We are a toy brand that sells online, and we want a dancing toy robot with lights for children from three years up.
Most buyers judge it from a short video and open it at home, so it has to arrive whole and do what the video shows.

1. **Dance.** On a hard, flat floor it stands on its feet, spreads its arms and legs, spins on the spot, then gathers itself and stands again. One cycle takes 4 to 7 seconds. It spins at one turn a second or more, and shifts sideways by at least 20 mm each cycle.
2. **Show.** A light propeller turns on its head and sweeps its light round at least 10 times a second. Eyes, chest and hands light up, and it plays a song.
3. **Size.** In every pose it stays within 210 mm wide, 95 mm deep and 230 mm high. It weighs no more than 400 g with cells.
4. **Power.** It runs on AA cells at 4.5 V, draws 1.8 W on average, and plays for at least two hours on a set. A cell put in backwards must do no harm.
5. **Safety.** It meets EN 71-1 and EN 62115. Cells come out only with a tool, and the cover's screw can't get lost. Gaps beside moving limbs stay under 5 mm.
6. **Footing.** It doesn't fall over on a floor that slopes 5 degrees.
7. **Rough play.** Children will hold its limbs, feet or body while it runs. A 15 N downward push on a hand or a foot must break nothing, and the dance must carry on afterwards.
8. **Parcel.** It survives a 1 m drop in its box. The customer fits the cells and nothing else.
9. **Returns.** Our bench must be able to open it with one cross-head screwdriver and take the back off without a soldering iron.
10. **Volume.** 200,000 a year.

---

**What the dance asks of the drive**

The toy has to lift itself, spin itself and turn a propeller, all on 1.8 W. At 4.5 V that is 0.4 A. I plan on 310 g with cells, and check the lift at 350 g in case parts and cells come out heavy.

Three motors would be simplest to gear, but at about 0.2 A each they use 0.6 A before a lamp is lit. One 130-size motor at 8,500 rpm drives everything, and the gears keep the dance in step. It takes 0.9 W. If half of that reaches the shaft, 0.45 W / 890 rad/s gives 0.5 mN m.

**Spinning without driven feet**

Driven feet would need power carried through hips that swing 65 degrees. Instead a pedestal stands between the legs. When the legs spread, the body sinks onto it and turns round its shaft. When they close, they lift the toy clear.

The wheel axles sit 41 mm from the hips. From spread to closed they drop from 14 to 41 mm below them, which lifts the pedestal 18 mm off the floor. The feet touch down 58 degrees after the crank's bottom dead centre.

Each foot rolls in by about 31 mm as the toy rises. A gravity pawl locks one left wheel to its leg in one direction. The leg's 51-degree turn adds 10 mm of roll, and catching a tooth costs up to 7, so the body should step sideways by 34 to 40 mm.

**One train, three speeds**

- **Propeller:** two 10:34 stages, 735 rpm.
- **Pedestal:** 92:1 through two crown gears, 92 rpm.
- **Crank:** 764:1, 11 rpm, or 5.4 s a cycle.

Gears are acetal, module 0.5. Acetal runs on steel pins with only grease, and 200,000 toys a year pay for the moulds.

Reaching full spin in a quarter of a second takes about 15 mN m at the pedestal, which is 0.16 mN m at the motor. Lifting 350 g takes about 60 mN m at the crank. I allow 90 for friction, which is 0.12. The propeller's estimated 1.5 mN m adds 0.13. At 90% a mesh, either phase needs about 0.4 of the motor's 0.5 mN m. That is a thin margin, so the motor's torque has to be measured before the ratios are fixed.

**Four limbs on one slider**

Separate linkages would need a rod and two joints for every limb. A crank with a 5 mm throw moves one acetal slider 10 mm on two posts. Four pegs on it run in forks, which swing the legs 65 degrees and the arms 39.

**When a child holds on**

A rigid crank pin in a slot would break something. At dead centre a forced limb can't turn the crank, so no clutch in the gears can help. The pin therefore runs between the crossed legs of a torsion spring on the slider, preloaded to about 0.24 N m.

At 350 g, touchdown puts 1.7 N on each foot, 34 mm out from the hip. Through the forks that becomes 13 N on the slider, or about 15 with friction. The pin is then 14.8 mm from the coil, where the spring holds 16 N. On the way down it is 23 mm out and holds only 10 N, so the toy may settle slightly early.

Two more clutches guard the rest:
- The crank wheel slips at about 0.29 N m if the crank itself is blocked. The spring's highest force, 27 N on a 5 mm throw, makes only 0.14 N m, so the spring always gives first.
- The pedestal cone clicks past two acetal spring arms at about 0.03 N m when it is held, and at 0.07 when it is twisted the other way.

Ribs in the front shell stand 0.55 mm before the slider, so a forced limb can't push its peg out of the fork.

**Keeping it on its feet**

Three AA cells lie across the back, 21.5 mm behind the spin axis. Their 69 g pull the centre of mass back by 69 × 21.5 / 310 = 4.8 mm, so the mechanism and the board stay forward. I estimate its height at 92 mm when the toy stands.

With the rear wheels 10 mm behind the seam, matching the front ones, the toy would tip back at under 5 degrees. I set the rear half of each boot back by 5 mm, which gives about 7.5.

On the pedestal, a TPE pad grips the floor. The cone's rim, 17.4 mm in radius and 0.2 mm up, catches a lean.

**Light on a turning head**

A battery in the propeller would add mass and a second cell door. Two brass slip rings and bronze brushes feed it instead. One lit blade would sweep 12 times a second, and just under 10 on worn cells at 3.6 V. So each blade has a lamp strip, which makes 24 sweeps and will still flicker a little. The two share the current that one would draw. Top and base are clear blue PC, cemented into closed beams and screwed at the tips. A light knock on the propeller lands its gear on a gearbox rib 0.15 mm below. A hard one can shift the gear on the shaft, until the stem lands on a rib of its own, 0.4 mm below.

**Shells that part at the middle**

Body, arms and legs are ABS halves with 1.5 to 1.6 mm walls. All part on one plane, so bosses, pivots and windows draw straight out. The legs need a mould slide for the wheel slot. Lenses are PC, with flanges behind the shell so that they can't be pushed out or pulled off. A hood and an apron on each thigh fill the hip window as the leg swings.

The upright shafts are plated steel and lie in open notches of the gearbox, so they drop in sideways with their gears already pressed on.

**Cells and wiring**

Two ribs stand 1.2 mm proud of each cell contact. A plus pip passes between them to a dimple, and the flat end of a reversed cell doesn't, so the toy stays dead. The door has a latch and a captive screw.

Hands, chest lamp and rear shell plug into the main board, and the rear shell's leads have a service loop. Motor and board have resettable fuses.

**Building and opening it**

The gearbox is built and closed first, then takes the crank, slider, board and propeller. It screws into the front shell, the limbs drop onto their posts, the leads plug in, and eight screws from behind close the toy. A repair reverses this. Cemented legs, lenses and propellers are replaced whole.

**Check against the brief**

1. **Dance:** 5.4 s a cycle and 1.5 turns a second at the motor's rated speed. At 3.6 V that becomes about 6.7 s and 1.2 turns, close to the 7 s limit: to be tested on worn cells, and the crank geared faster if it runs over. The side step of 34 to 40 mm relies on one acetal wheel's grip: to be tested.
2. **Show:** 24 sweeps a second at rated speed. Worn cells at 1.2 V each give 3.6 V, four fifths of 4.5, which leaves about 19: met by calculation, to be tested on worn cells. Chest and hand lamps are drawn and wired, but they, the eyes and the song rest on the main board's own parts, which aren't drawn. That circuit has to be laid out, with enough voltage for the blue lamps on worn cells, then tested.
3. **Size:** met, at 187 mm over the raised hands, 84 deep across the propeller's sweep and 206 high standing. Mass: 310 to 350 g by estimate, so met.
4. **Power:** 2 Ah / 0.4 A gives 5 hours, and over 3 at 0.6 A. Average draw and playing time are to be tested. Reversed cell: met.
5. **Safety:** tool-only door and captive screw (2.2 mm thread, 1.9 mm hole) met. Gaps through the whole swing, and both standards, are to be tested. The armpits already miss the 5 mm: below a raised arm about 14 mm stands open, and the arm can trap a finger there as it comes down. Before release each arm needs an apron that keeps this opening shut. How far down the flank it must reach, and its path past the slider and the hand's wires, have to be worked out. The model still lacks these aprons.
6. **Footing:** 7.5 degrees at the worst, backward on the feet, if the centre of mass lies 2.9 mm back: atan((15 − 2.9) / 92). At the cells' full 4.8 mm it is still 6.3. Met by calculation, with the centre of mass still to be measured. On a sideways slope the free wheels may let it roll. Holding 310 g on 5 degrees takes 0.27 N of drag, which they lack; how to add it without losing the side step has to be worked out.
7. **Rough play:** the spring and clutches give way, but the 15 N pushes are to be tested. The propeller has no clutch. Held, it stalls the toy; twisted hard, it loads the first gears. That stays open: its stem needs a slip clutch, which isn't in the model yet.
8. **Parcel:** cells only to fit, met. Drop: to be tested.
9. **Returns:** eight cross-head screws and one plug free the back: met.
10. **Volume:** the moulded, stamped and wire-formed pieces suit 200,000 a year. Not costed.

design.py (build123d, millimetres) builds the pieces and their assembly, and ends with product, the parts list, where each made piece names the folder of its shop programs. Its other words: bodies: what moves as one, the first standing still; joins: how the copies of a body hold; joints: a tree, each at 0 in the pose drawn; holds_by: the pair that keeps a setting, or hand, or load; stops: copies that meet at the end of a range; loops: pins that close a linkage; couples: gears, screws, belts and cables; followers: pushed along until they touch; cables: drawn only; order: each copy with the way it comes from, and how far; show: about six seconds of the product at work; along: threaded on before the wire is fixed; yearly: how many are made in a year; spec: the ratings, loads, sizes and flows of such a product; turn: leaves its place by turning; drives: what moves each axis. Part 1 of 3:

FILE: design.py
"""Dancing toy robot: one motor spins the propeller and the pedestal, and a crank and slider spread the legs and arms."""

import functools
from collections import namedtuple
from math import acos, atan2, cos, degrees, hypot, pi, radians, sin, sqrt, tan

from build123d import *


# Outlines are lists of corners (x, z, radius), anticlockwise from the front. The shells part at y = 0.
FRONT, REAR = -1, 1
WALL, LIMB_WALL, CASE_WALL = 1.6, 1.5, 1.4
DRAFT, PIN_DRAFT, SHUT_OFF = 1, 0.6, 3.5  # degrees: walls, bosses and bores, steel on steel
LINE_W, LINE_DEPTH = 0.8, 0.4  # panel lines, whose strokes are lines (two points) and arcs (three)

# Tapping screw 2.2 x 6.5 (ISO 7049) and its bosses
SCREW_D, SCREW_L, HEAD_D, HEAD_H = 2.2, 6.5, 4.2, 1.8
PILOT, CLEAR, BOSS, WELL, TUBE = 1.8, 2.4, 4.4, 4.6, 7.2
SPIGOT, SEAT = 1, 1.3  # a boss enters its tube by SPIGOT; SEAT is the floor under the screw's head

# Head
HEAD_Z, HEAD_R, HEAD_AXIS, HEAD_END, END_CONE = 129, 38, 59.3, 51.2, 3
EAR_END, EAR_R, EAR_HOLE = 59.2, 18.8, 16
NECK = [(33, 86, 0), (33, 106, 0)]
NECK_NOTCH = [(28, 95, 0), (35.4, 95, 0), (35.4, 102, 0), (28, 102, 0)]
NECK_DEPTH = {FRONT: 17.6, REAR: 19}
VISOR = [(0, 115, 55), (36.8, 123.2, 0.5), (37.8, 132, 40), (37.2, 140.6, 0.5), (27, 146.8, 0.5), (22.2, 141.4, 0.5), (0, 143.2, 200)]
EYE_X, EYE_Z, EYE_RINGS = 17, 130.5, (8.2, 6.7, 4.4)
FACET, FACET_DEPTH = 4.2, 0.55  # the lenses' triangular facets, sunk into their outer face
LENS_GAP, LENS_FLANGE, LENS_LIP, LENS_RIM = 0.12, 1.6, 1.3, 1.4
CROWN_PROUD = 0.4
LAMP_D, LEAD_X, LEAD_L, CHEST_LAMP, CHEST_LAMP_Y, CHEST_LEAD = 3, 1.25, 4, (0, 65), -25.4, 1.6
CROWN = [(-23.8, -23, 6), (23.8, -23, 6), (25.2, 0, 0), (24.5, 11, 6), (-24.5, 11, 6), (-25.2, 0, 0)]  # in plan: x, y
TEMPLE_X, BROW_END, NAPE_END = 40, 155.4, 153.4  # brow and nape lines meet over the seam
BROW_LINES = [((-23.7, 147.6), (0, 149.4), (23.7, 147.6)), *[((s * 23.7, 147.6), (s * 32, 152.4), (s * TEMPLE_X, BROW_END)) for s in (1, -1)]]
NAPE_LINES = [((-24, 145.5), (24, 145.5)), *[((s * 24, 145.5), (s * TEMPLE_X, NAPE_END)) for s in (1, -1)]]
JAW_LINES = [((-19.8, 106), (0, 101.6), (19.8, 106)), *[((s * 18.3, 118.4), (s * 20.9, 107), (s * 22.6, 98.6)) for s in (1, -1)]]
GRILLE, GRILLE_D = ((1, 0), (5, 5.3), (10, 10.5)), 1.9  # holes and radius of each ring
SPEAKER_D, SPEAKER_H, SPEAKER_Y, SPEAKER_TAGS, TAG_H = 27, 5, 32, [(9, 2.5), (9, -2.5)], 3.4
HEAD_SCREWS, HEAD_MATE = [(s * x, z) for x, z in ((38, 110), (27, 151)) for s in (1, -1)], -6

# Torso
TORSO_TOP = 94
CHEST = [(33, 35, 3), (40, 44, 3), (38.6, 78, 6), (35, TORSO_TOP, 4), (20, 96.5, 20)]
CHEST_FRONT, CHEST_R, CHEST_AXIS, CHEST_Z = 32.5, 62, 70, 61  # the chest's face is an ellipsoid
PACK = [(12, 26, 10), (28, 30, 3), (40, 41, 2), (40, 46, 2), (38.5, 78, 4), (35.5, TORSO_TOP, 3)]  # the back
BACK, PACK_FOLD, PACK_SLOPE = 31, 38, 35
PELVIS = [(9, 17.2, 15), (18, 21, 10), (30, 26, 6), (30, 46, 2)]
PELVIS_DEPTH = {FRONT: 27, REAR: 24}
CHEST_LENS = [(0, 49.6, 200), (20.4, 50.9, 1.5), (27.7, 62.6, 1.5), (21.4, 78.6, 1.5), (0, 79.4, 300)]
COLLAR_LINES = [((-16.6, 89), (16.6, 89)), *[((s * 16.6, 89), (s * 16.6, 92.4)) for s in (1, -1)]]
WAIST_BAND, WAIST_W = [(26, 62, 0), (35, 66.3, 5), (42, 65.5, 0)], 2.6
BELT_LINES = [((-14.5, 27.3), (0, 24.5), (14.5, 27.3)), *[((s * 13.4, 26), (s * 11, 21.6)) for s in (1, -1)]]
BELLY_HOLES, BELLY_D, BELLY_RIM = [(s * x, z) for x, z in ((6, 42.6), (18, 43.6)) for s in (1, -1)], 4.4, 5.6

# Shoulders and hips
SHOULDER_X, SHOULDER_Z, SHOULDER_R, SHOULDER_DEPTH = 35, 88, 10.3, 18
HIP_X, HIP_Z, HIP_R, HIP_DEPTH, HIP_MATE = 24, 34, 11, 24, -6
PIVOT_BORE, PIVOT_OUT, SIDE_PLAY = TUBE + 0.4, 10.4, 0.3
HIP_WINDOW = [(13.6, 10, 0), (47, 10, 0), (47, 46, 0), (13.6, 46, 0)]  # its top edge stops a leg that is forced up
ARMPIT, ARMPIT_DEPTH = [(33, 64, 0), (45, 64, 0), (45, 78, 0), (38, 86, 0), (33, 86, 0)], 10.4  # room for the lowered arm, cut square through the walls

# Cell bay for three AA cells (IEC LR6), door and switch
CELL_D, CELL_L, CELL_PITCH, BAY_Z = 14.3, 50.3, 15, 63.5
BAY_X, BAY_H, BAY_FLOOR, BAY_WALL, TROUGH_X = 29, 45, 14.4, 1.4, 22
CELL_Y = BAY_FLOOR + CELL_D / 2
CELL_ROWS = [BAY_Z + k * CELL_PITCH for k in (-1, 0, 1)]
DOOR_X, DOOR_H, DOOR_T, DOOR_GAP = 30, 47.8, 1.6, 0.2
DOOR_Y, DOOR_TOP, DOOR_FOOT = BACK - DOOR_T, BAY_Z + DOOR_H / 2, BAY_Z - DOOR_H / 2
DOOR_LINES = [((-19.5, 72), (19.5, 72)), *[((s * 19.5, 72), (s * 23.5, 86.6)) for s in (1, -1)]]
HOOK_X, HOOK_W, HOOK_Y = 14, 8, DOOR_Y - 1.3
LATCH_X, LATCH_W, LATCH_EDGE, LATCH_CATCH, LATCH_BEND = 14.8, 7.5, 32.6, 25, 19
DOOR_SCREW, DOOR_SEAT, TAB_W = (-13.6, 35), DOOR_Y - 1.4, 7.4
CAPTIVE_L, CAPTIVE_NECK, CAPTIVE_HOLE = 11, (1.5, 6.3), 1.9  # the door screw cuts through the tab once; then its plain neck (diameter, length) stays in it
CONTACT_X, CONTACT_T, CONTACT_H = 27.7, 0.3, 13  # the contacts' inner face, thickness and height
TANG = [(-1.6, 0, 0.4), (-1.6, -4.8, 0.8), (1.6, -4.8, 0.8), (1.6, 0, 0.4)]
DOUBLE_CONTACT = [(-14, 0, 1), *[(x + k * CELL_PITCH / 2, y, r) for k in (-1, 1) for x, y, r in TANG], (14, 0, 1), (14, CONTACT_H, 2.5), (-14, CONTACT_H, 2.5)]
END_CONTACT = [(-6.5, 0, 1), *TANG, (6.5, 0, 1), (6.5, CONTACT_H, 2.5), (-6.5, CONTACT_H, 2.5)]
TAIL_HOLE, TAIL_BEND = ((0, -3.2), 1.2), 0.3  # the tails are bent over under the bay's floor
TAIL_START, TAIL_ARC = TAIL_BEND - BAY_WALL, pi / 2 * (TAIL_BEND + CONTACT_T / 2)
DIMPLE_D, DIMPLE_H, DIMPLE_Y, DOUBLE_DIMPLES = 2.4, 0.6, CELL_D / 2, (-CELL_PITCH / 2, CELL_PITCH / 2)  # takes a cell's plus pip, or centres its spring
GUARD_T, GUARD_SLOT = 1.2, 6.4  # ribs before the contacts: a pip of 5.5 x 1 reaches the dimple, the flat end of a reversed cell does not
TAIL_WELL, WELL_RIB, COVER_T, LEAD_LANE = (21.4, 30.2, 45, 82.4), 1, 0.25, 23  # each row of tails lies in a covered well, which also holds the supply leads
CELL_SPRING_D, CELL_SPRING_WIRE, CELL_SPRING_FREE, CELL_SPRING_L = 4.8, 0.45, 9.4, 2 * CONTACT_X - DIMPLE_H - CELL_L
SWITCH_Z, SWITCH_Y, SWITCH_SCREW, SWITCH_TRAVEL, SWITCH_PLATE, KNOB, KNOB_PROUD = 33, 23, 7.5, 3, 0.5, 3.6, 3

# Arm, from the shoulder
HUB_R, HUB_DEPTH, ARM_DEPTH = 9.3, 5, 10
UPPER_ARM = [(7, -9.6, 1.2), (17, -13.8, 20), (27, -17.5, 3), (30, 1.2, 3), (5, 13, 1.6), (13.2, 1, 10)]
UPPER_PANEL = [(14, -6.3, 1.5), (22.6, -11.5, 1.5), (23.8, -0.2, 1.5), (14.6, 4, 1.5)]
FOREARM = [(22.3, -15.8, 2.5), (32, -21.6, 12), (40, -24, 2.5), (47.5, -12, 2.5), (42, -6, 20), (25.3, 7.4, 2.4)]
FORE_PANEL = [(29.5, -15.5, 1.5), (38.7, -20, 1.5), (43.5, -12, 1.5), (32.5, -1, 1.5)]
ARM_SCREWS = [(19, -3.6), (35.5, -10.8)]
WIRE_CLAMP, WIRE_PINCH = (29, -12.5), 0.4  # ribs that pinch the lamp's wires, and their gap
WRIST, WRIST_ANGLE = (43.75, -18), -32
WRIST_W, WRIST_DEPTH, WRIST_WALL = 8.4, 5.3, 2

# Hand, from the wrist
PALM = [(0.1, -6.2, 0), (6, -6.2, 1.2), (8.3, -3.6, 1.5), (11.3, -2.6, 1.5), (13.6, -1, 1), (13, 2.8, 2), (10, 5, 2), (6, 6.6, 2), (0.1, 6.2, 0)]
FINGERS = [(10, -2, 0), (14.4, -4.2, 0.8), (14.2, -7.4, 0.9), (17.2, -8.3, 1), (18.6, -4.8, 0), (18.6, -2.4, 0), (15, 3, 3), (9, 4.6, 0)]
OUTER_FINGERS = [(9, -2.6, 0), (12.4, -3.4, 0.6), (13, -5.8, 0.8), (15.8, -6, 1), (16.9, -2.6, 1.5), (14.2, 2.4, 3), (8, 4, 0)]
KNUCKLE = [(1.2, 4, 0), (11, 2.5, 0), (10.6, 5.9, 0), (6.2, 7.6, 0), (1.2, 6.9, 0)]
THUMB = [(1.5, -4.5, 0), (1.5, -6.8, 0.6), (5.8, -9.2, 2), (10.6, -10.8, 1.2), (11.8, -7.8, 1.2), (7.8, -6.2, 1), (6, -4.5, 0)]
HAND_LAMP = (6, 1.1)

# Leg, from the hip
THIGH_DEPTH, BOOT_DEPTH, FOOT_DEPTH, HEEL_DEPTH = 14, 15.6, 14.9, 17.6
SET_BACK = {FRONT: 0, REAR: 5}  # the boots reach this much further back, so that the rear wheels stand under the cells
THIGH = [(4.6, -13.2, 1.8), (15.8, -15, 1.8), (18.2, -1, 25), (16.8, 11, 1.8), (6.6, 12, 1.8), (7.4, 0, 25)]
KNEE = [(9.5, -11.3, 0), (28, -12.9, 0), (28, 7.4, 0), (9.5, 7.4, 0)]
BOOT = [(17.6, -13.2, 2), (31, -21, 20), (44, -28.8, 9.8), (51, -9.8, 2.2), (40.5, -6, 2), (38.4, 12, 3), (19.2, 9.2, 2), (20.8, -1, 25)]
FOOT = [(34, -9, 3), (47.2, -17.5, 2), (60, 10.6, 5.5), (45.4, 16.6, 9), (31, 7, 3)]
HEEL = [(26.4, -17.2, 2.5), (43.5, -27.6, 9), (49.9, -10.4, 2), (39.6, -6.7, 2), (38.2, 7.4, 2.5), (26.4, 6, 9)]  # the cheek over the wheel
ANKLE, ANKLE_D, ANKLE_BOSS = (38.7, -3.3), 14.6, 8.2
HOOD, HOOD_R, HOOD_TAPER = [(-0.5, 6, 0), (12, 6, 0), (22, 16, 0), (-1.9, 22, 0)], 17.7, 5  # fills the hip window above the thigh through the whole swing
APRON, APRON_R, APRON_T = [(-4.6, -8, 0), (-8.6, -15, 0), (7, -15, 0), (7, -8, 0)], 12.6, 1.7  # shuts it below
THIGH_SCREWS = [(11.9, 6.6), (11, -9)]
AXLE, WHEEL_D, WHEEL_W, WHEEL_WEB, WHEEL_Y, WHEEL_GAP, AXLE_L = (38.5, -14.2), 22, 6, 1.4, 10, 0.25, 38
TONGUE_Z, TONGUE_W, TONGUE_T, TONGUE_PEG, HIP_HUB = -1.2, 6, 7, 27, 11
PAWL_PIVOT, PAWL_Y, PAWL_T = (46.5, -1.5), -5.9, 3
PEG_D, PEG_GRIP, PEG_PLAY, TOE_PEG = 2.6, 5, 0.2, (50, 7)  # the seam of the leg's halves is cemented, and the cement fills the pegs' play
RATCHET_TEETH, RATCHET_R, RATCHET_ROOT, RATCHET_FACE = 10, 5, 3.6, 115

# Pedestal
CONE_R, CONE_TOP_R, CONE_FOOT, CONE_TOP, CONE_HUB, PAD_D, PAD_T = 17.4, 9.2, 0.2, 15, 7.6, 26, 2.6  # the rim props the toy as soon as it leans
CONE_GROOVE, CONE_BORE, CONE_PLAY = (14.1, 15.7, 2), 11.8, 0.3  # groove in the underside: radii and depth
PAD_KEY, PAD_GRIP = (12.1, 13.4, 2), 1.2  # lugs of the cone turn the pad: radii and width, and depth in it
PEDESTAL_SHAFT, PEDESTAL_TIP, PEDESTAL_L, WASHER_T = 3, 2.4, 40, 0.5
# The cone is loose on its shaft. Two spring arms on the shaft drive it by its notches, and click past at 0.03 N m one way and 0.07 the other
DETENT_R, DETENT_NOSE, DETENT_T, DETENT_H, DETENT_ARC, DETENT_SPOKE, DETENT_HUB, NOTCHES = 11.2, 1.3, 1.4, 3.6, 70, 2.6, 6.4, 6
DETENT_NOTCH = 6  # the notches' radius: their flanks are shallow, so that a nose rides out when its arm is pushed too
SHAFT_HEAD = (5.2, 0.6, 1)  # diameter, height over the floor, thickness
SHAFT_FOOT = SHAFT_HEAD[1] + SHAFT_HEAD[2]

# Propeller
BLADE_Z, SPAN, BLADE_W, PROP_WALL = 174, 84, 10.4, 1.2
DOME_D, DOME_H, BOWL_H, BLADE_UP, BLADE_DOWN = 22.4, 14.5, 4, 3, 2.4
POD = [(-8.5, 8, 2.5), (8.5, 8, 2.5), (8.5, 16.2, 3.4), (-8.5, 16.2, 3.4)]
POD_H, TIP_SCREW, TIP_MATE = 5.6, 37.4, 2.8
DOME_LAMP, FLOOR_LAMP = 7.8, (-0.5, -1.2, -12.4)
STRIP_FROM, STRIP_TO, STRIP_W, STRIP_T, STRIP_Y = 6, 34.4, 6.8, 0.8, 0.5
STEM_D, STEM_BORE, STEM_TOP, STEM_KEY, STEM_COLLAR, GLUE_GAP = 7.9, 5.3, 176, 2, 9.8, 0.05

# Gear train, module 0.5
MODULE, SHIFT, BACKLASH, PRESSURE = 0.5, 0.25, 0.14, 20
PINION, FIRST_WHEEL, CROWN_TEETH, SPUR, CRANK_WHEEL = 10, 34, 26, 40, 54
SHAFT, RUN_BORE, BORE_LAND, GRIP, GEAR_HUB, END_PLAY = 2, 2.12, 7.5, 0.06, 3.9, 0.15
NOTCH_PLAY, CAP_RELIEF, LEAD_IN = 0.16, 0.24, 0.4  # the case's notches guide the upright shafts; the cover's are wider, and only hold them down
GRIP_BORE, ABS_GRIP = SHAFT - GRIP, 0.03  # interference on the knurls: GRIP in acetal, less in ABS
PINION_L, PINION_FLOOR, PINION_FACE, WHEEL_FACE, WHEEL_L = 5.5, 0.8, 5.2, 2, 5  # a pinion is pressed on until its floor meets the shaft's end
CROWN_OUT, CROWN_TIP, CROWN_ROOT, CROWN_BACK = 7.5, 2.2, 3.25, 4.75  # the last three from the pinion's axis
CROWN_TOOTH = [(6.3, 0.5, 0.2), (7.4, 0.72, 0.1)]  # radius, half widths at root and tip
LAY_X = MODULE * (PINION + FIRST_WHEEL) / 2
SPUR_GAP, CRANK_GAP = MODULE * (PINION + SPUR) / 2, MODULE * (PINION + CRANK_WHEEL) / 2
DRIVE_AT = (0, 45)
CROWN_AT = (LAY_X, DRIVE_AT[1] + sqrt(SPUR_GAP**2 - LAY_X**2))
SECOND_X, CRANK_X = -8.5, -5
SECOND_AT = (SECOND_X, DRIVE_AT[1] + sqrt(SPUR_GAP**2 - SECOND_X**2))
CRANK_AT = (CRANK_X, SECOND_AT[1] + sqrt(CRANK_GAP**2 - (CRANK_X - SECOND_X) ** 2))
GEAR_REAR, GEAR_FRONT, SECOND_REAR, CRANK_REAR, SPUR_FACE, CRANK_FACE, PIN_L, PIN_REAR = 9.7, -7.7, 7.4, 5, 1.8, 4.4, 22, 11.9

# Gearbox
CASE_DEPTH, GEAR_DEPTH, NOSE_DEPTH, NOSE_Z, CASE_TOP, RIB = 11.6, 9.4, 4.6, 19.4, 161, 2
GEAR_ROOM = [(-5, 32.6, 11), (4.9, 32.6, 11), (20.4, 47.2, 8), (20.4, 59, 4), (15.4, 64.5, 2), (15.4, 86, 0), (-21, 86, 15.8), (-21, 48.6, 11)]
TOWER = [(-11.2, 80.8, 0), (15.4, 80.8, 0), (15.4, 112.6, 2), (22, 118.5, 2), (22, 127.6, 2), (16, 133, 2), (16, 139, 2), (13, 142, 2), (13, CASE_TOP, 3), (-13, CASE_TOP, 3), (-13, 142, 2), (-11.2, 140, 2)]
NOSE = [(-4.6, NOSE_Z, 1), (4.6, NOSE_Z, 1), (4.6, 36, 0), (-4.6, 36, 0)]
MOTOR_Z, MOTOR_W, MOTOR_D, MOTOR_L, MOTOR_SHAFT, MOTOR_BOSS, MOTOR_CAP, TERMINAL_Z = 116, 15, 20, 25, 9.5, 6, 10, 94.5  # 130-size motor
NOSE_RIB, LOW_RIB, TOP_RIB, STEM_RIB, LAY_FROM, LAY_WHEEL = 31.8, 61.4, 127.2, 145.4, 56.3, 121.4
LAY_TO, CROWN_FOOT = TOP_RIB + RIB + END_PLAY + PINION_L - PINION_FLOOR, NOSE_RIB + RIB + END_PLAY
PIN_BOSS = 3.7  # the case's bosses round the gear pins stand clear of the drive gear's teeth
CASE_SCREWS = [(23.4, 56.5), (-24, 60), (16, 152), (-16, 152)]
MOUNTS, MOUNT_SEAT = [(8, 27), (-8, 27), (18.8, 107), (-14.6, 107)], SPIGOT + SEAT - CASE_DEPTH
RING_D, RING_BORE, RING_H, SPACER_T, STEM_FLANGE, FLANGE_T = 7.5, 6.5, 3.4, 1.6, 157, 2.3
RING_ROWS = (STEM_FLANGE - 2 * RING_H - SPACER_T, STEM_FLANGE - RING_H)  # stacked against the flange, a nylon washer between them
STEM_FOOT = STEM_RIB + RIB + 0.4  # a knock on the propeller lands on the rib
CLIP_Z, CLIP_Y, CLIP_SLITS = 100, 2, (20.6, 22.6)  # V-slits that grip the hands' wires
BRUSH_X, BRUSH_T, BRUSH_SET, BRUSH_KEY = 9, 0.15, 0.4, 3.3  # two ribs, BRUSH_KEY apart, hold a brush's tail against turning
BRUSH_Y = RING_D / 2 + BRUSH_T - BRUSH_SET
BRUSH = [(-10.8, -1.1, 0.4), (-2.4, -1.1, 0.4), (-2.4, -2.3, 0.6), (2.4, -2.3, 0.6), (2.4, 2.3, 0.3), (1.6, 2.3, 0.3), (1.6, 5.8, 0.6), (-1.6, 5.8, 0.6), (-1.6, 2.3, 0.3), (-2.4, 2.3, 0.3), (-2.4, 1.1, 0.4), (-10.8, 1.1, 0.4)]
BRUSH_HOLES = [((0, 0), CLEAR), ((0, 4.2), 1)]
BRUSH_SCREWS = [(s * BRUSH_X, z + RING_H / 2) for s, z in zip((1, -1), RING_ROWS)]
BRUSH_TAILS = [(x, z + x / BRUSH_X * BRUSH_HOLES[1][0][1]) for x, z in BRUSH_SCREWS]
BOARD_W, BOARD_H, BOARD_T, BOARD_Y, BOARD_HOLE, BOARD_HOLES = 66, 27, 1.2, -16, 2.5, [(-6, -9.5), (6, 9.5)]
BOARD_SCREWS = [(x, EYE_Z + z) for x, z in BOARD_HOLES]

# Wire pads on the two boards, plus then minus, and the sockets (JST PH) on the main board's back: middle and ways
VOLTS, PAD_X = 4.5, 25.5
HEAVY, FINE = 0.9, 0.5  # wires of 26 and 30 AWG
WIRE_PADS = {"motor": ((-PAD_X, 1.8), (-PAD_X, -1.8)), "rings": ((-4.8, 11), (-1.2, 11))}
SOCKETS = {"left hand": ((28.5, -9.4), 2), "right hand": ((-28.5, -9.4), 2), "chest": ((-19.5, -9.4), 2), "back": ((28.5, 3), 4)}
PLUG_PITCH, SOCKET_W, SOCKET_H, SOCKET_ASIDE, SOCKET_WALL, SOCKET_FLOOR, PLUG_H, PLUG_GRIP = 2, 4.5, 6, 0.55, 0.5, 1.2, 8, 0.04
STRIP_PADS = {"rings": ((7.4, 2.3), (7.4, -2.3)), "dome": ((11.4, 0.65), (11.4, -2.3)), "floor": ((13.6, 0.65), (13.6, -2.3)), "bridge": ((9.4, 2.3), (11.4, 2.7))}

# Clutch, crank and slider
THROW, CRANK_PIN, CRANK_HUB, CRANK_DISC, CRANK_Y, CRANK_T, SQUARE = 5, 6.5, 8, 20, -9.6, 2, 4.2  # the disc is wider than the slider's window, and runs between cover and slider
CLUTCH_SHAFT, CLUTCH_R, CLUTCH_T, JOURNAL, DOGS, DOG_H, CLUTCH_END = 5.5, 5, 2, 4.2, 6, 0.8, -8.2
CLUTCH_SPRING_D, CLUTCH_WIRE, CLUTCH_FREE, SPRING_FROM, SPRING_TO = 7.6, 0.9, 10.6, 2.8, -4.2
DOG_FOOT, DOG_TOP = 2.1, 1.1
SLIDER_Y, SLIDER_T, SLIDER_PEG, PEG_FOOT, SLOT_PLAY, OVERRUN = -12, 2.4, 4.2, 7, 0.3, 1
ARM_FORK, HIP_FORK = (4.6, 7.3, 4.8), (HIP_HUB, 4.9, 3.8)  # depth, half widths at root and tip
GUIDE_X, GUIDES, GUIDE_D, GUIDE_TOP, GUIDE_HEAD = 8, (47.5, 86), 4.6, SLIDER_Y - SLIDER_T - 0.25, 8
SLIDER_SIDE = [(12.8, 31.5, 2), (12.8, 26.2, 3), (19.5, 26.2, 3), (19.5, 56, 6), (27.2, 72, 4), (27.2, 81.2, 3.6)]
SLIDER_TAB = [(GUIDE_X + 6, 81.2, 2), (GUIDE_X + 6, 92.2, 3), (GUIDE_X - 6, 92.2, 3), (GUIDE_X - 6, 84.2, 2), (-12, 84.2, 10), (-20, 81.2, 10)]  # with the bridge over the window
# A rib of the front shell (x, lower end, upper end) lies before each of the slider's pegs, and keeps it in its fork when the limb is forced
SLIDER_RIBS, SLIDER_RIB_T, SLIDER_RIB_Y = [(25.8, 75, TORSO_TOP), (18.3, 24, 40)], 0.9, GUIDE_TOP - 0.3
# The crank pin runs between the crossed legs of a torsion spring (wire EN 10270-1 SH) on the slider. They press on a lug with 0.24 N m, which lifts the toy;
# a forced or trapped limb spreads them and winds the coil tighter, at 10 to 27 N on the slider, in any position of the crank.
YOKE_WIRE, YOKE_COIL, YOKE_PITCH, YOKE_PRELOAD, YOKE_LEG, YOKE_SPAN = 1.6, 10, 1.62, 28, 34, 8.2
YOKE_CROSS, YOKE_BEND = 45, 3.2  # each leg leaves the coil at this angle, and is bent back on this radius
YOKE_SLOPE = 12  # the outer leg runs back toward the slider at this angle, and so keeps off the crank pin's end
YOKE_TURNS = 3.5 + YOKE_CROSS / 180
YOKE_KNEE = (YOKE_COIL / sin(radians(YOKE_CROSS)) + YOKE_SPAN / tan(radians(YOKE_CROSS))) / 2
YOKE_AT, YOKE_POST, YOKE_HEAD, YOKE_LUG = (14, CRANK_AT[1] - THROW), 7.6, 10, (-17.6, -15.4)
YOKE_H = YOKE_TURNS * YOKE_PITCH + YOKE_WIRE
YOKE_TOP = SLIDER_Y - SLIDER_T - YOKE_H - 0.25
HIP_SWING = 65
HIP_LEVER = THROW / tan(radians(HIP_SWING / 2))
ARM_LEVER, ARM_DROP = 11.7, 10.8  # the arm's peg from the shoulder, with the slider down
ARM_SWING = degrees(atan2(ARM_DROP, ARM_LEVER) - atan2(ARM_DROP - 2 * THROW, ARM_LEVER))
HIP_PEG, ARM_PEG = (HIP_X - HIP_LEVER, HIP_Z - THROW), (SHOULDER_X - ARM_LEVER, SHOULDER_Z - ARM_DROP)


# ---------------------------------------------------------------- outlines and bodies

def both(half):
    """A symmetric outline from its right half, given from the bottom up."""
    return half + [(-x, z, r) for x, z, r in reversed(half) if x]


def flipped(corners):
    return [(-x, z, r) for x, z, r in reversed(corners)]


def rect(x0, x1, z0, z1, r=0):
    return [(x0, z0, r), (x1, z0, r), (x1, z1, r), (x0, z1, r)]


def polar(r, angle):
    return r * cos(radians(angle)), r * sin(radians(angle))


def turned(corners, angle, origin=(0, 0)):
    c, s = cos(radians(angle)), sin(radians(angle))
    return [(origin[0] + x * c - z * s, origin[1] + x * s + z * c, r) for x, z, r in corners]


def bends(corners, closed=True):
    """Each corner with the directions into and out of it, and the angle between them."""
    points = [Vector(x, z) for x, z, _ in corners]
    ways = [(b - a).normalized() for a, b in zip(points, points[1:] + points[:1])]
    if not closed:
        ways = ways[:-1] + [ways[-2]]
    for p, a, b, corner in zip(points, [ways[-1] if closed else ways[0]] + ways, ways, corners):
        yield p, a, b, atan2(a.cross(b).Z, a.dot(b)), corner[2]


def inset(corners, by, closed=True):
    """The outline moved inward."""
    moved = []
    for p, a, b, turn, r in bends(corners, closed):
        q = p + Vector(-a.Y - b.Y, a.X + b.X) * (by / (1 + a.dot(b)))
        moved.append((q.X, q.Y, r and max(r - by * (1 if turn > 0 else -1), 0.4)))
    return moved


def stripe(path, width):
    """The outline of a line of that width along a path."""
    return inset(path, -width / 2, False) + inset(path, width / 2, False)[::-1]


def spans(corners):
    """The lines and arcs round an outline, as control points with weights."""
    knees = list(bends(corners))
    runs = [r * tan(abs(turn) / 2) for *_, turn, r in knees]
    fits = [min(1, ((knees[k - 1][0] - knees[k][0]).length - 0.2) / max(runs[k - 1] + runs[k], 0.01)) for k in range(len(knees))]
    runs = [run * min(fits[k], fits[(k + 1) % len(knees)]) for k, run in enumerate(runs)]
    out = []
    for k, (p, a, b, turn, _) in enumerate(knees):
        out.append([(knees[k - 1][0] + a * runs[k - 1], 1), (p - a * runs[k], 1)])
        if runs[k]:
            out.append([(p - a * runs[k], 1), (p, cos(turn / 2)), (p + b * runs[k], 1)])
    return out


def face(corners):
    edges = [Edge.make_line(s[0][0], s[1][0]) if len(s) == 2 else Edge.make_tangent_arc(s[0][0], s[1][0] - s[0][0], s[2][0]) for s in spans(corners)]
    flat = Face(Wire(edges))
    return flat if flat.normal_at().Z > 0 else -flat


def block(corners, y0, y1, taper=DRAFT):
    """An outline extruded from y0 to y1; it narrows on the way."""
    if taper < 0:
        return block(inset(corners, abs(y1 - y0) * tan(radians(taper))), y1, y0, -taper)
    way = Vector(0, 0, abs(y1 - y0))
    body = Plane.XZ * (Solid.extrude_taper(face(corners), way, taper) if taper else Solid.extrude(face(corners), way))
    return Pos(0, y0, 0) * (body.mirror(Plane.XZ) if y1 > y0 else body)


def rod(start, way, d, length, taper=0):
    plane = Plane(start, z_dir=way)
    return Solid.make_cone(d / 2, d / 2 - length * tan(radians(taper)), length, plane) if taper else Solid.make_cylinder(d / 2, length, plane)


def post(at, d, y0, y1, taper=PIN_DRAFT):
    """A round along y, of diameter d at y0; it narrows toward y1, or widens if the taper is negative."""
    return rod((at[0], y0, at[1]), (0, y1 - y0, 0), d, abs(y1 - y0), taper)


def funnel(at, d, y, way, lead=LEAD_IN):
    """The lead-in at y of a hole that runs along y in that way."""
    return post(at, d + 2 * lead + 0.4, y - way * 0.2, y + way * (lead + 0.1), 45)


def upright(x, d, z0, z1):
    return rod((x, 0, z0), (0, 0, 1), d, z1 - z0)


def pad(corners, depth, edge, side, wall=0, full=1.5):
    """A cushion that rises from the parting to a flat top at depth, drawn in by edge (x, z) or (x, bottom, top); the higher full, the squarer. With wall: the room inside it."""
    corners, depth = inset(corners, wall), depth - wall
    xs, zs, _ = zip(*corners)
    middle, half = Vector(min(xs) + max(xs), min(zs) + max(zs)) / 2, Vector(max(xs) - min(xs), max(zs) - min(zs)) / 2
    lean = depth * tan(radians(SHUT_OFF))
    wide, low, high = (max(e - wall, lean + 0.5) for e in (edge[0], edge[1], edge[-1]))
    rows = [(0, 0, 0, 1, 0), (lean, lean, depth, full, 0), (wide, (low + high) / 2, depth, 1, (low - high) / 2)]
    place = lambda p, row: (p.X - (p.X - middle.X) * row[0] / half.X, side * row[2], p.Y - (p.Y - middle.Y) * row[1] / half.Y + row[4])
    ring = spans(corners)
    sides = [Face.make_bezier_surface([[place(p, row) for p, _ in s] for row in rows], [[w * row[3] for _, w in s] for row in rows]) for s in ring]
    ends = [Face(Wire([Edge.make_bezier(*[place(p, row) for p, _ in s], weights=[w for _, w in s]) for s in ring])) for row in rows[::2]]
    return Solid(Shell(sides + ends))


def dome(at, r, depth, rise, side, wall=0):
    """A round lobe on the parting, whose last rise is domed."""
    r, depth, rise = r - wall, depth - wall, max(rise - wall, 0.5)
    waist = r - (depth - rise) * tan(radians(1.5))
    with BuildLine() as section:
        Polyline((0, depth), (0, 0), (r, 0), (waist, depth - rise))
        Bezier((waist, depth - rise), (waist - rise * tan(radians(1.5)), depth), (0, depth), weights=[1, 0.75, 1])
    body = Solid.revolve(Face(section.wire()), 360, Axis.Y).rotate(Axis.Y, 97)
    return Pos(at[0], 0, at[1]) * (body if side > 0 else body.mirror(Plane.XZ))


def union(first, *rest):
    return first.fuse(*rest).solid()


def beyond(side, y=0):
    """All that lies on that side of y."""
    return Solid.make_box(500, 100, 500, Plane((-250, y if side > 0 else y - 100, -150)))


# A moulded half shell: its outer body, the room in it, the bosses and ribs in that room, the holes in these, and the cuts from outside.
Form = namedtuple("Form", "side skin room inside cored outside")


def half_shell(form):
    with BuildPart() as shell:
        add(form.skin)
        add(form.room.cut(*form.inside).solids(), mode=Mode.SUBTRACT)
        if proud := [s for boss in form.inside for s in boss.cut(beyond(form.side)).solids()]:
            add(proud)
        add(form.cored + form.outside, mode=Mode.SUBTRACT)
    return shell.part


def screw_boss(at, mate, root, floor, d=BOSS):
    """The front half of a screwed joint: a boss from root whose spigot enters the rear half's tube at mate, and its pilot hole."""
    top = mate + SPIGOT
    boss = [post(at, BOSS, top, root, -PIN_DRAFT)] if d == BOSS else [post(at, d, mate, root, -PIN_DRAFT), post(at, BOSS, top, mate - 1, 0)]
    return boss, [post(at, PILOT, top + 0.2, floor)]


def screw_tube(at, mate, root, out):
    """The rear half: a tube from root, the socket for the spigot with the screw's hole, and the well for its head."""
    seat = mate + SPIGOT + SEAT
    return [post(at, TUBE, mate, root, -PIN_DRAFT)], [post(at, BOSS + 0.2, mate - 0.2, mate + SPIGOT, 0), post(at, CLEAR, mate, seat + 0.2, 0)], [post(at, WELL, seat, out, -PIN_DRAFT)]


def gather(lists, found):
    for into, more in zip(lists, found):
        into += more


# ---------------------------------------------------------------- the skin of head and torso

@functools.cache
def head(side, wall=0):
    with BuildSketch(Plane.XZ) as section:
        Ellipse(HEAD_AXIS - wall, HEAD_R - wall)
        ends = [(HEAD_END - min(wall, WALL) + (EAR_HOLE - r) * tan(radians(END_CONE)), r, 0) for r in (0, 2 * HEAD_R)]
        add(face(both(ends)), mode=Mode.INTERSECT)
    return Pos(0, 0, HEAD_Z) * Solid.revolve(section.sketch.face(), 180, Axis((0, 0, 0), (-side, 0, 0)))


def head_depth(x, z, wall=0):
    return sqrt((HEAD_R - wall) ** 2 * (1 - (x / (HEAD_AXIS - wall)) ** 2) - (z - HEAD_Z) ** 2)


@functools.cache
def chest_ball(wall=0):
    with BuildSketch() as section:
        Ellipse(CHEST_AXIS - wall, CHEST_R - wall)
        Rectangle(100, CHEST_R, align=(Align.CENTER, Align.MIN), mode=Mode.INTERSECT)
    return Pos(0, CHEST_R - CHEST_FRONT, CHEST_Z) * Solid.revolve(section.sketch.face(), 360, Axis.X)


def folded(body, wall=0):
    """The body less what stands behind the sloping foot of the back."""
    fold = Plane((0, BACK, PACK_FOLD), z_dir=(0, cos(radians(PACK_SLOPE)), -sin(radians(PACK_SLOPE))))
    return body.split(fold.offset(-wall), Keep.BOTTOM).solid()


@functools.cache
def torso(side, wall=0):
    if side == FRONT:
        return (pad(both(CHEST), CHEST_FRONT + 1.5, (20, 13, 5), side, wall, 1.1) & chest_ball(wall)).solid()
    return folded(pad(both(PACK), BACK, (6.5, 5.5), side, wall, 2.6), wall)


@functools.cache
def pelvis(side, wall=0):
    return pad(both(PELVIS), PELVIS_DEPTH[side], (27, 21, 3), side, wall, 1.25)


def trunk(side, wall=0):
    lobes = [dome((s * SHOULDER_X, SHOULDER_Z), SHOULDER_R, SHOULDER_DEPTH, 9.5, side, wall) for s in (1, -1)]
    lobes += [dome((s * HIP_X, HIP_Z), HIP_R, HIP_DEPTH, 8, side, wall) for s in (1, -1)]
    return [torso(side, wall), head(side, wall), pad(both(NECK), NECK_DEPTH[side], (19, 2), side, wall, 0.8), pelvis(side, wall), *lobes]


def crown_prism(by=0):
    """The crown plate's outline, upright."""
    return Solid.extrude(Plane.XY.offset(HEAD_Z + 20) * face(inset(CROWN, by)), (0, 0, 25))


def openings(side):
    """Where limbs, ears, crown and pedestal pass the seam."""
    found = [(crown_prism() & head(side, -0.6)).solid(), upright(0, CONE_HUB + 1.4, CONE_TOP, NOSE_Z + 2)]
    for s, lay in ((1, list), (-1, flipped)):
        found += [block(lay(HIP_WINDOW), 0, side * (THIGH_DEPTH + SIDE_PLAY), SHUT_OFF), block(lay(ARMPIT), 0, side * ARMPIT_DEPTH, SHUT_OFF)]
        found += [post((s * SHOULDER_X, SHOULDER_Z), 2 * SHOULDER_R + 1.8, 0, side * (HUB_DEPTH + SIDE_PLAY), SHUT_OFF), block(lay(NECK_NOTCH), 0, side * (HUB_DEPTH - 0.2), SHUT_OFF)]
        found += [rod((s * (HEAD_END - 4), 0, HEAD_Z), (s, 0, 0), 2 * EAR_HOLE, 6)]
    return found


def on_skin(skin, side, at):
    """The point of the skin over a place (x, z), and its normal."""
    return max(skin.find_intersection_points(Axis((at.X, 0, at.Y), (0, 1, 0))), key=lambda hit: side * hit[0].Y)


def grooves(strokes, skin, side):
    """V-shaped lines that follow the skin, mitred where two strokes meet."""
    paths = [Edge.make_line(*stroke) if len(stroke) == 2 else Edge.make_three_point_arc(*stroke) for stroke in strokes]
    ends = [(path @ t, path % t * (1 - 2 * t)) for path in paths for t in (0, 1)]

    def section(path, t):
        at, aside = path @ t, (path % t).cross(Vector(0, 0, 1))
        mitre = sum((way for end, way in ends if (end - at).length < 0.01), Vector())
        if abs(mitre.dot(aside)) > 0.01:
            aside = mitre / mitre.dot(aside)
        middle, normal = on_skin(skin, side, at)
        root = middle - Vector(0, side * LINE_DEPTH / max(abs(normal.Y), 0.5), 0)
        return Wire.make_polygon([root, *(root + (on_skin(skin, side, at + aside * k * LINE_W / 2)[0] - root) * 1.5 for k in (1, -1))])

    return [Solid.make_loft([section(path, k / steps) for k in range(steps + 1)]) for path in paths for steps in [8 if path.length > 10 else 2]]


def temple_lines(side, z):
    """Grooves round the head, from the seam down to the height z."""
    r = HEAD_R * sqrt(1 - (TEMPLE_X / HEAD_AXIS) ** 2)
    slope = degrees(atan2(TEMPLE_X / HEAD_AXIS**2, r / HEAD_R**2))
    vee = turned([(0, -LINE_DEPTH - 0.05, 0), (LINE_W, LINE_DEPTH, 0), (-LINE_W, LINE_DEPTH, 0)], -slope, (TEMPLE_X, HEAD_Z + r))
    axis = Axis((0, 0, HEAD_Z), (-side, 0, 0))
    return [Solid.revolve(Plane.XZ * face(lay(vee)), degrees(acos((z - HEAD_Z) / r)) + 1.5, axis) for lay in (list, flipped)]


def shoulder_ribs(side):
    """Ribs that tie each shoulder post to its lobe and take the arm's side thrust."""
    return [block(rect(s * SHOULDER_X - 0.5, s * SHOULDER_X + 0.5, SHOULDER_Z - 9.3, SHOULDER_Z + 9.3), side * (HUB_DEPTH + SIDE_PLAY), side * BACK, -PIN_DRAFT) for s in (1, -1)]


def slider_ribs():
    return [block(rect(s * x - SLIDER_RIB_T / 2, s * x + SLIDER_RIB_T / 2, z0, z1), SLIDER_RIB_Y, -CHEST_FRONT, -PIN_DRAFT) for x, z0, z1 in SLIDER_RIBS for s in (1, -1)]


@functools.cache
def front_shell_form():
    inside, cored = shoulder_ribs(FRONT) + slider_ribs(), []
    for at in HEAD_SCREWS:
        gather((inside, cored), screw_boss(at, HEAD_MATE, -HEAD_R, 0.8 - head_depth(*at, WALL)))
    for s in (1, -1):
        gather((inside, cored), screw_boss((s * SHOULDER_X, SHOULDER_Z), 0, -SHOULDER_DEPTH, WALL + 0.6 - SHOULDER_DEPTH, TUBE))
        gather((inside, cored), screw_boss((s * HIP_X, HIP_Z), HIP_MATE, -HIP_DEPTH - 2, WALL - HIP_DEPTH, TUBE))
    for at, floor in zip(MOUNTS, (-22.5, -22.5, -24.5, -25.5)):
        gather((inside, cored), screw_boss(at, -CASE_DEPTH, -HEAD_R, floor))
    outside = [block(inset(both(VISOR), -LENS_GAP), -18, -42, -PIN_DRAFT), block(inset(both(CHEST_LENS), -LENS_GAP), -24, -36, -PIN_DRAFT)]
    outside += [post(at, BELLY_D, -24, -34, -DRAFT) for at in BELLY_HOLES]
    outside += [post(at, BELLY_RIM, -26, -34, -DRAFT).cut(chest_ball(LINE_DEPTH)).solid() for at in BELLY_HOLES] + temple_lines(FRONT, BROW_END)
    outside += grooves(BROW_LINES + JAW_LINES, head(FRONT), FRONT) + grooves(COLLAR_LINES, torso(FRONT), FRONT) + grooves(BELT_LINES, pelvis(FRONT), FRONT)
    outside += [band for path in (WAIST_BAND, flipped(WAIST_BAND)) for band in block(stripe(path, WAIST_W), -2, -42, 0).cut(torso(FRONT, LINE_DEPTH)).solids()]
    return Form(FRONT, union(*trunk(FRONT)), union(*trunk(FRONT, WALL), *openings(FRONT)), inside, cored, outside)


def make_front_shell():
    return half_shell(front_shell_form())


def cell_bay():
    """The room for the cells, less the ridges between them and the ribs that hold and guard the contacts."""
    low, high = BAY_Z - BAY_H / 2, BAY_Z + BAY_H / 2
    bay = block(rect(-BAY_X, BAY_X, low, high), BAY_FLOOR, BACK + 1, -PIN_DRAFT)
    ribs = []
    for z in (BAY_Z - CELL_PITCH / 2, BAY_Z + CELL_PITCH / 2):
        ridge = block(rect(-TROUGH_X, TROUGH_X, z - 4.6, z + 4.6), BAY_FLOOR - 0.5, BAY_FLOOR + 4.8)
        ribs.append(ridge.cut(*[rod((-BAY_X, CELL_Y, row), (1, 0, 0), CELL_D + 0.3, 2 * BAY_X) for row in CELL_ROWS]).solid())
    edges = [low - 1, *(z + k * GUARD_SLOT / 2 for z in CELL_ROWS for k in (-1, 1)), high + 1]
    for s in (1, -1):
        for z0, z1 in zip(edges[::2], edges[1::2]):
            ribs.append(block(rect(*sorted((s * (CONTACT_X - GUARD_T), s * CONTACT_X)), z0, z1), BAY_FLOOR - 0.5, CELL_Y + 2.5, PIN_DRAFT))
        for z in CELL_ROWS:
            ribs.append(block(rect(*sorted((s * (CONTACT_X + CONTACT_T), s * (BAY_X + 1))), z - 1.9, z + 1.9), BAY_FLOOR - 0.5, CELL_Y + 3.5, PIN_DRAFT))
    return bay.cut(*ribs).solid()


def tail_well(s):
    """A rim round the contacts' tails on the inner face of the bay, with notches for the supply leads."""
    x0, x1, z0, z1 = TAIL_WELL
    lay, floor = list if s > 0 else flipped, BAY_FLOOR - BAY_WALL
    lanes = [rect(x0 + WELL_RIB, LEAD_LANE + 0.55, z0 - 1, z0 + 2)] + [rect(x0 + WELL_RIB, LEAD_LANE + 1.55, z1 - 2, z1 + 1)] * (s > 0)
    hollows = [block(lay(corners), floor + 0.5, floor - 2 * WELL_RIB, 0) for corners in (inset(rect(*TAIL_WELL), WELL_RIB), *lanes)]
    return block(lay(rect(*TAIL_WELL)), floor + 0.3, floor - WELL_RIB, 0).cut(*hollows).solids()


@functools.cache
def rear_shell_form():
    inside, cored, outside = shoulder_ribs(REAR), [], []
    for at in HEAD_SCREWS:
        gather((inside, cored, outside), screw_tube(at, HEAD_MATE, HEAD_R, HEAD_R))
    for s in (1, -1):
        gather((inside, cored, outside), screw_tube((s * SHOULDER_X, SHOULDER_Z), 0, BACK, BACK))
        gather((inside, cored, outside), screw_tube((s * HIP_X, HIP_Z), HIP_MATE, BACK, BACK + 1))
    # Speaker seat and grille
    centre = (0, HEAD_Z)
    inside.append(post(centre, SPEAKER_D + 2.6, SPEAKER_Y - 2.5, HEAD_R, -DRAFT).cut(post(centre, SPEAKER_D + 0.2, SPEAKER_Y - 3, SPEAKER_Y, 0), post(centre, SPEAKER_D - 2, SPEAKER_Y - 1, HEAD_R + 1, DRAFT)).solid())
    outside += [post((r * sin(2 * pi * k / n), HEAD_Z + r * cos(2 * pi * k / n)), GRILLE_D, SPEAKER_Y + 1, HEAD_R + 1, 0) for n, r in GRILLE for k in range(n)]
    outside += grooves(NAPE_LINES, head(REAR), REAR) + temple_lines(REAR, NAPE_END)
    # Cell bay with the door's rebate, and slots for the door's hooks and the contacts' tails
    rebate = inset(rect(-DOOR_X, DOOR_X, DOOR_FOOT, DOOR_TOP, 2), -DOOR_GAP)
    inside += [block(inset(rect(-BAY_X, BAY_X, BAY_Z - BAY_H / 2, BAY_Z + BAY_H / 2), -BAY_WALL), BAY_FLOOR - BAY_WALL, BACK, -PIN_DRAFT), block(inset(rebate, -BAY_WALL), HOOK_Y - 0.1, BACK, 0)]
    cored += [block(rect(1.4 - TROUGH_X, TROUGH_X - 1.4, z - 2.6, z + 2.6), BAY_FLOOR - BAY_WALL - 0.2, BAY_FLOOR + 1.2, 35) for z in (BAY_Z - CELL_PITCH / 2, BAY_Z + CELL_PITCH / 2)]
    outside += [cell_bay(), block(rebate, DOOR_Y, BACK + 1, 0)]
    for s in (1, -1):
        inside += tail_well(s)
        x0, x1 = s * HOOK_X - HOOK_W / 2 - 0.3, s * HOOK_X + HOOK_W / 2 + 0.3
        cored.append(block(rect(x0, x1, DOOR_TOP + DOOR_GAP, DOOR_TOP + 2.4), HOOK_Y - 1, DOOR_Y + DOOR_GAP, 0))
        outside.append(block(rect(x0, x1, DOOR_TOP - 3, DOOR_TOP + DOOR_GAP), HOOK_Y - 1, BACK + 1, 0))
        outside += [block(rect(*sorted((s * (CONTACT_X - 0.8), s * (CONTACT_X + CONTACT_T))), z - 1.7, z + 1.7), BAY_FLOOR - BAY_WALL - 0.3, BAY_FLOOR + 1, 0) for z in CELL_ROWS]
    # Switch block, door screw and latch
    switch_block = rect(-9, 9, SWITCH_Z - 5.2, PACK_FOLD + 1, 1)
    inside += [post((s * SWITCH_SCREW, SWITCH_Z), BOSS, SWITCH_Y, BACK, -PIN_DRAFT) for s in (1, -1)]
    cored += [post((s * SWITCH_SCREW, SWITCH_Z), PILOT, SWITCH_Y - 0.2, DOOR_Y + 0.4) for s in (1, -1)]
    outside.append(block(rect(-4, 4, SWITCH_Z - 2.6, SWITCH_Z + 2.6, 0.6), DOOR_Y - 0.3, BACK + 1, 0))
    tab = rect(DOOR_SCREW[0] - TAB_W / 2 - DOOR_GAP, DOOR_SCREW[0] + TAB_W / 2 + DOOR_GAP, DOOR_SCREW[1] - 4, DOOR_FOOT - DOOR_GAP)
    inside += [block(inset(tab, -1.2), DOOR_SEAT - BAY_WALL, BACK, 0), post(DOOR_SCREW, BOSS + 0.4, DOOR_Y - CAPTIVE_L - 1.8, BACK, -PIN_DRAFT)]
    outside += [block(tab, DOOR_SEAT, BACK + 1, 0), post(DOOR_SCREW, CLEAR + 0.2, DOOR_SEAT + 0.2, DOOR_Y - CAPTIVE_NECK[1]), post(DOOR_SCREW, PILOT, DOOR_Y - CAPTIVE_NECK[1] + 0.2, DOOR_Y - CAPTIVE_L - 0.7)]
    x0, x1 = LATCH_X - LATCH_W / 2 - 0.6, LATCH_X + LATCH_W / 2 + 0.6
    inside.append(block(rect(x0, x1, LATCH_EDGE - 2, LATCH_EDGE), LATCH_CATCH, BACK, 0))
    outside.append(block(rect(x0, x1, LATCH_EDGE, DOOR_FOOT - DOOR_GAP), LATCH_CATCH, BACK + 1, 0))
    collars = [folded(post((s * HIP_X, HIP_Z), TUBE + 0.4, 20, BACK, DRAFT)) for s in (1, -1)]  # round the mouths of the hip screws' wells
    skin = union(*trunk(REAR), block(switch_block, 18, BACK, DRAFT), *collars)
    return Form(REAR, skin, union(*trunk(REAR, WALL), block(inset(switch_block, WALL), 16, DOOR_Y, DRAFT), *openings(REAR)), inside, cored, outside)


def make_rear_shell():
    return half_shell(rear_shell_form())


# ---------------------------------------------------------------- arms and legs

def fork(peg, near, side, depth, root, tip):
    """A lever from the pivot toward the slider's peg, with an open slot for it between two tapered prongs."""
    reach, slot = hypot(*peg) + 1.6, (SLIDER_PEG + SLOT_PLAY) / 2
    prong = [(reach, slot, 0.5), (reach, tip, 0.7), (near - 1, root, 3), (1, root, 0)]
    corners = [(x, -z, r) for x, z, r in reversed(prong)] + [(near - slot, -slot, slot), (near - slot, slot, slot)] + prong
    return block(turned(corners, degrees(atan2(peg[1], peg[0]))), side * depth, 0, -PIN_DRAFT)


def arm_bodies(side, wall=0):
    neck = rect(0, 16, -6.6, 6.6)
    return [pad(UPPER_ARM, ARM_DEPTH, (3.4, 3.4), side, wall), pad(FOREARM, ARM_DEPTH + 0.6, (3.6, 3.6), side, wall, 1.7),
            post((0, 0), 2 * (HUB_R - wall), 0, side * (HUB_DEPTH - wall), SHUT_OFF), block(inset(neck, wall), 0, side * (HUB_DEPTH - wall), SHUT_OFF)]

@functools.cache
def arm_form(side):
    at_wrist = lambda corners: turned(corners, WRIST_ANGLE, WRIST)
    skin, room = arm_bodies(side), arm_bodies(side, LIMB_WALL)
    skin += [pad(UPPER_PANEL, ARM_DEPTH + 0.45, (1.3, 1.3), side, 0, 5), pad(FORE_PANEL, ARM_DEPTH + 1.05, (1.3, 1.3), side, 0, 5)]
    room.append(block(at_wrist(rect(-4, 1, -WRIST_W / 2 - 0.35, WRIST_W / 2 + 0.35)), 0, side * (WRIST_DEPTH + 0.1), SHUT_OFF))
    inside = [post((0, 0), PIVOT_OUT - 0.4, 0, side * HUB_DEPTH, -PIN_DRAFT), block(at_wrist(rect(-WRIST_WALL, -1, -5, 5)), side * (WRIST_DEPTH + 0.1), side * ARM_DEPTH, 0)]
    cored, outside = [post((0, 0), PIVOT_BORE + 0.1, -side * 0.2, side * HUB_DEPTH, PIN_DRAFT)], []
    peg, aim = (-ARM_LEVER, -ARM_DROP), degrees(atan2(-ARM_DROP, -ARM_LEVER))
    inside.append(block(turned(rect(-0.5, 0.5, -2, 2), -25, WIRE_CLAMP), side * WIRE_PINCH / 2, side * ARM_DEPTH, -PIN_DRAFT))
    for at in ARM_SCREWS:
        gather((inside, cored, outside), screw_boss(at, 0, -ARM_DEPTH, LIMB_WALL - ARM_DEPTH) if side == FRONT else screw_tube(at, 0, ARM_DEPTH, ARM_DEPTH + 2))
    if side == FRONT:
        skin.append(fork(peg, ARM_LEVER, side, *ARM_FORK))
        inside += [block(turned(rect(4.4, HUB_R - 0.8, -0.5, 0.5), aim + a), 0, -HUB_DEPTH, -PIN_DRAFT) for a in (-38, 0, 38)]
    else:  # way out for the lamp's wires
        room.append(block(turned(rect(6, HUB_R + 1, -1.8, 1.8), aim), 0, HUB_DEPTH - LIMB_WALL - 0.3, SHUT_OFF))
    return Form(side, union(*skin), union(*room), inside, cored, outside)


@functools.cache
def make_left_arm_front():
    return half_shell(arm_form(FRONT))


@functools.cache
def make_left_arm_rear():
    return half_shell(arm_form(REAR))


def mirrored(piece):
    with BuildPart() as other:
        add(piece)
        mirror(about=Plane.YZ, mode=Mode.REPLACE)
    return other.part


def make_right_arm_front():
    return mirrored(make_left_arm_front())


def make_right_arm_rear():
    return mirrored(make_left_arm_rear())


def hand_core():
    """The pocket for the lamp, open at the wrist."""
    along = Plane((-WRIST_WALL - 2, 0, 0), x_dir=(0, 1, 0), z_dir=(1, 0, 0))
    mouth = along * Solid.extrude_taper(face(rect(-4, 4, -2.9, 3.1, 1)), (0, 0, HAND_LAMP[0] + WRIST_WALL + 2), DRAFT)
    socket = along * Solid.extrude_taper(face(rect(-3.7, 3.7, HAND_LAMP[1] - 1.68, HAND_LAMP[1] + 1.68, 0.8)), (0, 0, 16), PIN_DRAFT)
    return union(mouth, socket)


def make_hand():
    with BuildPart() as hand:
        for corners, depth, taper in ((PALM, 6.6, 5), (FINGERS, 2, 3), (OUTER_FINGERS, 5.2, 4), (KNUCKLE, 4.6, 3), (THUMB, 2.8, 4)):
            add(block(corners, 0, depth, taper))
        add(block(rect(-WRIST_WALL - 1, 1, -WRIST_W / 2, WRIST_W / 2), 0, WRIST_DEPTH))
        add(block(rect(-WRIST_WALL - 1.5, -WRIST_WALL - 0.05, -WRIST_W / 2, WRIST_W / 2), 0, WRIST_DEPTH + 1.3))
        mirror(about=Plane.XZ)
        add(hand_core(), mode=Mode.SUBTRACT)
    return hand.part


def leg_bodies(side, wall=0):
    back = SET_BACK[side]
    hood = post((0, 0), 2 * (HOOD_R - wall), 0, side * (HIP_HUB - wall), HOOD_TAPER) & block(inset(HOOD, wall), 0, side * (HIP_HUB + 1), DRAFT)
    return [pad(BOOT, BOOT_DEPTH + back, (4.4, 4.4), side, wall, 2.2), pad(THIGH, THIGH_DEPTH, (2.2, 2.6), side, wall, 2.4), pad(KNEE, THIGH_DEPTH - 1.3, (2, 2.6), side, wall, 2.4),
            pad(FOOT, FOOT_DEPTH + back, (4.4, 4.4), side, wall, 1.9), pad(HEEL, HEEL_DEPTH + back, (3.6, 3.6), side, wall, 2.6), hood.solid()]


def wheel_y(side):
    return side * (WHEEL_Y + SET_BACK[side])


def wheel_slot(side):
    reach = WHEEL_D / 2 + 0.7
    y0, y1 = (wheel_y(side) + side * k * (WHEEL_W / 2 + WHEEL_GAP) for k in (-1, 1))
    return block(turned([(-reach - 1.5, -45, 0), (reach + 1.5, -45, 0), (reach, reach, reach), (-reach, reach, reach)], 0, AXLE), y0, y1, 0)


@functools.cache
def leg_form(side):
    cheek = HEEL_DEPTH + SET_BACK[side]
    ankle = [post(ANKLE, ANKLE_D + 0.8, side * (cheek - 5), side * (cheek + 0.4), 4), dome(ANKLE, ANKLE_BOSS / 2 + 0.4, cheek + 2.2, 2.2, side)]
    apron = block(APRON, 0, side * (HIP_HUB + 1)) & post((0, 0), 2 * APRON_R, 0, side * HIP_HUB, DRAFT).cut(post((0, 0), 2 * (APRON_R - APRON_T), -side, side * (HIP_HUB + 1), -DRAFT))
    skin, room = leg_bodies(side) + ankle + [apron.solid()], leg_bodies(side, LIMB_WALL)
    room += [post(ANKLE, ANKLE_D - 2.4, side * (cheek - 6), side * (cheek - 1.1), 4), dome(ANKLE, ANKLE_BOSS / 2 - 1.2, cheek + 0.6, 1.2, side)]
    room.append(block(rect(3, 11, TONGUE_Z - TONGUE_W / 2 - 0.05, TONGUE_Z + TONGUE_W / 2 + 0.05), 0, side * (TONGUE_T / 2 + 0.05), SHUT_OFF))
    hub, axle_end = wheel_y(side) + side * (WHEEL_W / 2 + WHEEL_GAP), SET_BACK[REAR] / 2 + side * (AXLE_L / 2 + 0.1)
    inside, outside = [post(AXLE, 6, hub, side * cheek, 0)], [wheel_slot(side)]
    cored = [post(AXLE, SHAFT + 0.1, hub - side * 0.2, axle_end, 0)]
    pegs = [((TONGUE_PEG, TONGUE_Z), -TONGUE_T / 2 - 0.05, TONGUE_T / 2 + 0.05), (PAWL_PIVOT, PAWL_Y - 0.1, PAWL_Y + PAWL_T + 0.1), (TOE_PEG, -0.3, 0)]
    for at, low, high in pegs:
        if side == FRONT:
            inside += [post(at, PEG_D + 0.8, low, -cheek, -PIN_DRAFT), post(at, PEG_D, low - 1, high + PEG_GRIP)]
        else:
            inside.append(post(at, PEG_D + 2.2, high, cheek, -PIN_DRAFT))
            cored.append(post(at, PEG_D + PEG_PLAY - 2 * (high - low + 0.8) * tan(radians(PIN_DRAFT)), high - 0.2, FOOT_DEPTH + SET_BACK[side] - 2.5))
    for (x, z), out in zip(THIGH_SCREWS, (1, -1)):
        gather((inside, cored, outside), screw_boss((x, z), 0, -THIGH_DEPTH, LIMB_WALL - THIGH_DEPTH) if side == FRONT else screw_tube((x, z), 0, THIGH_DEPTH, THIGH_DEPTH + 1))
        if side == REAR:
            inside.append(block(rect(x - (6 if out < 0 else 0), x + 5.6, *sorted((z - out * 2.4, z + out * 6))), 0, THIGH_DEPTH, -PIN_DRAFT))
    return Form(side, union(*skin), union(*room), inside, cored, outside)


@functools.cache
def make_left_leg_front():
    return half_shell(leg_form(FRONT))


@functools.cache
def make_left_leg_rear():
    return half_shell(leg_form(REAR))


def make_right_leg_front():
    return mirrored(make_left_leg_front())


def make_right_leg_rear():
    return mirrored(make_left_leg_rear())


# ---------------------------------------------------------------- lenses, crown, ears and door

def facets(corners, middle, skin, plain=()):
    """Pyramid pits on a lattice of triangles, trimmed to an outline and round the plain discs."""
    rise, field, lattice, pits = FACET * sqrt(3) / 2, face(inset(corners, 1.1)), [], []
    if plain:
        field = field.cut(*[Face(Wire.make_circle(r, Plane((x, z, 0)))) for x, z, r in plain])
    for row in range(-5, 5):
        for k in range(-9, 10):
            x, z = (k + row % 2 / 2) * FACET, middle + row * rise
            lattice.append(face(inset([(x - FACET / 2, z, 0), (x + FACET / 2, z, 0), (x, z + rise, 0)], 0.05)))
    for cell in (Compound(lattice) & field).faces():
        if cell.area > FACET**2 / 6:
            centre, normal = on_skin(skin, FRONT, cell.center())
            mouth = Plane(centre + normal * 0.1, z_dir=normal)
            rim = [mouth.intersect(Axis((p.X, 0, p.Y), (0, 1, 0))) for p in (edge @ 0 for edge in cell.outer_wire().order_edges())]
            pits.append(Solid.make_loft([Wire.make_polygon(rim), Vertex(centre - normal * FACET_DEPTH)], True))
    return pits


def lens_form(corners, skin, pattern):
    """A pane that lies flush in its window, with a flange behind the shell and a pattern sunk into its face."""
    prism = lambda by: block(inset(corners, by - 0.14), -15, -42, PIN_DRAFT)
    body = union((skin(0) & prism(0)).solid(), (skin(WALL + 0.03) & prism(-LENS_FLANGE)).solid())
    return Form(FRONT, body, union(skin(WALL + LENS_LIP), (skin(WALL) & prism(LENS_RIM)).solid()), [], [], pattern)
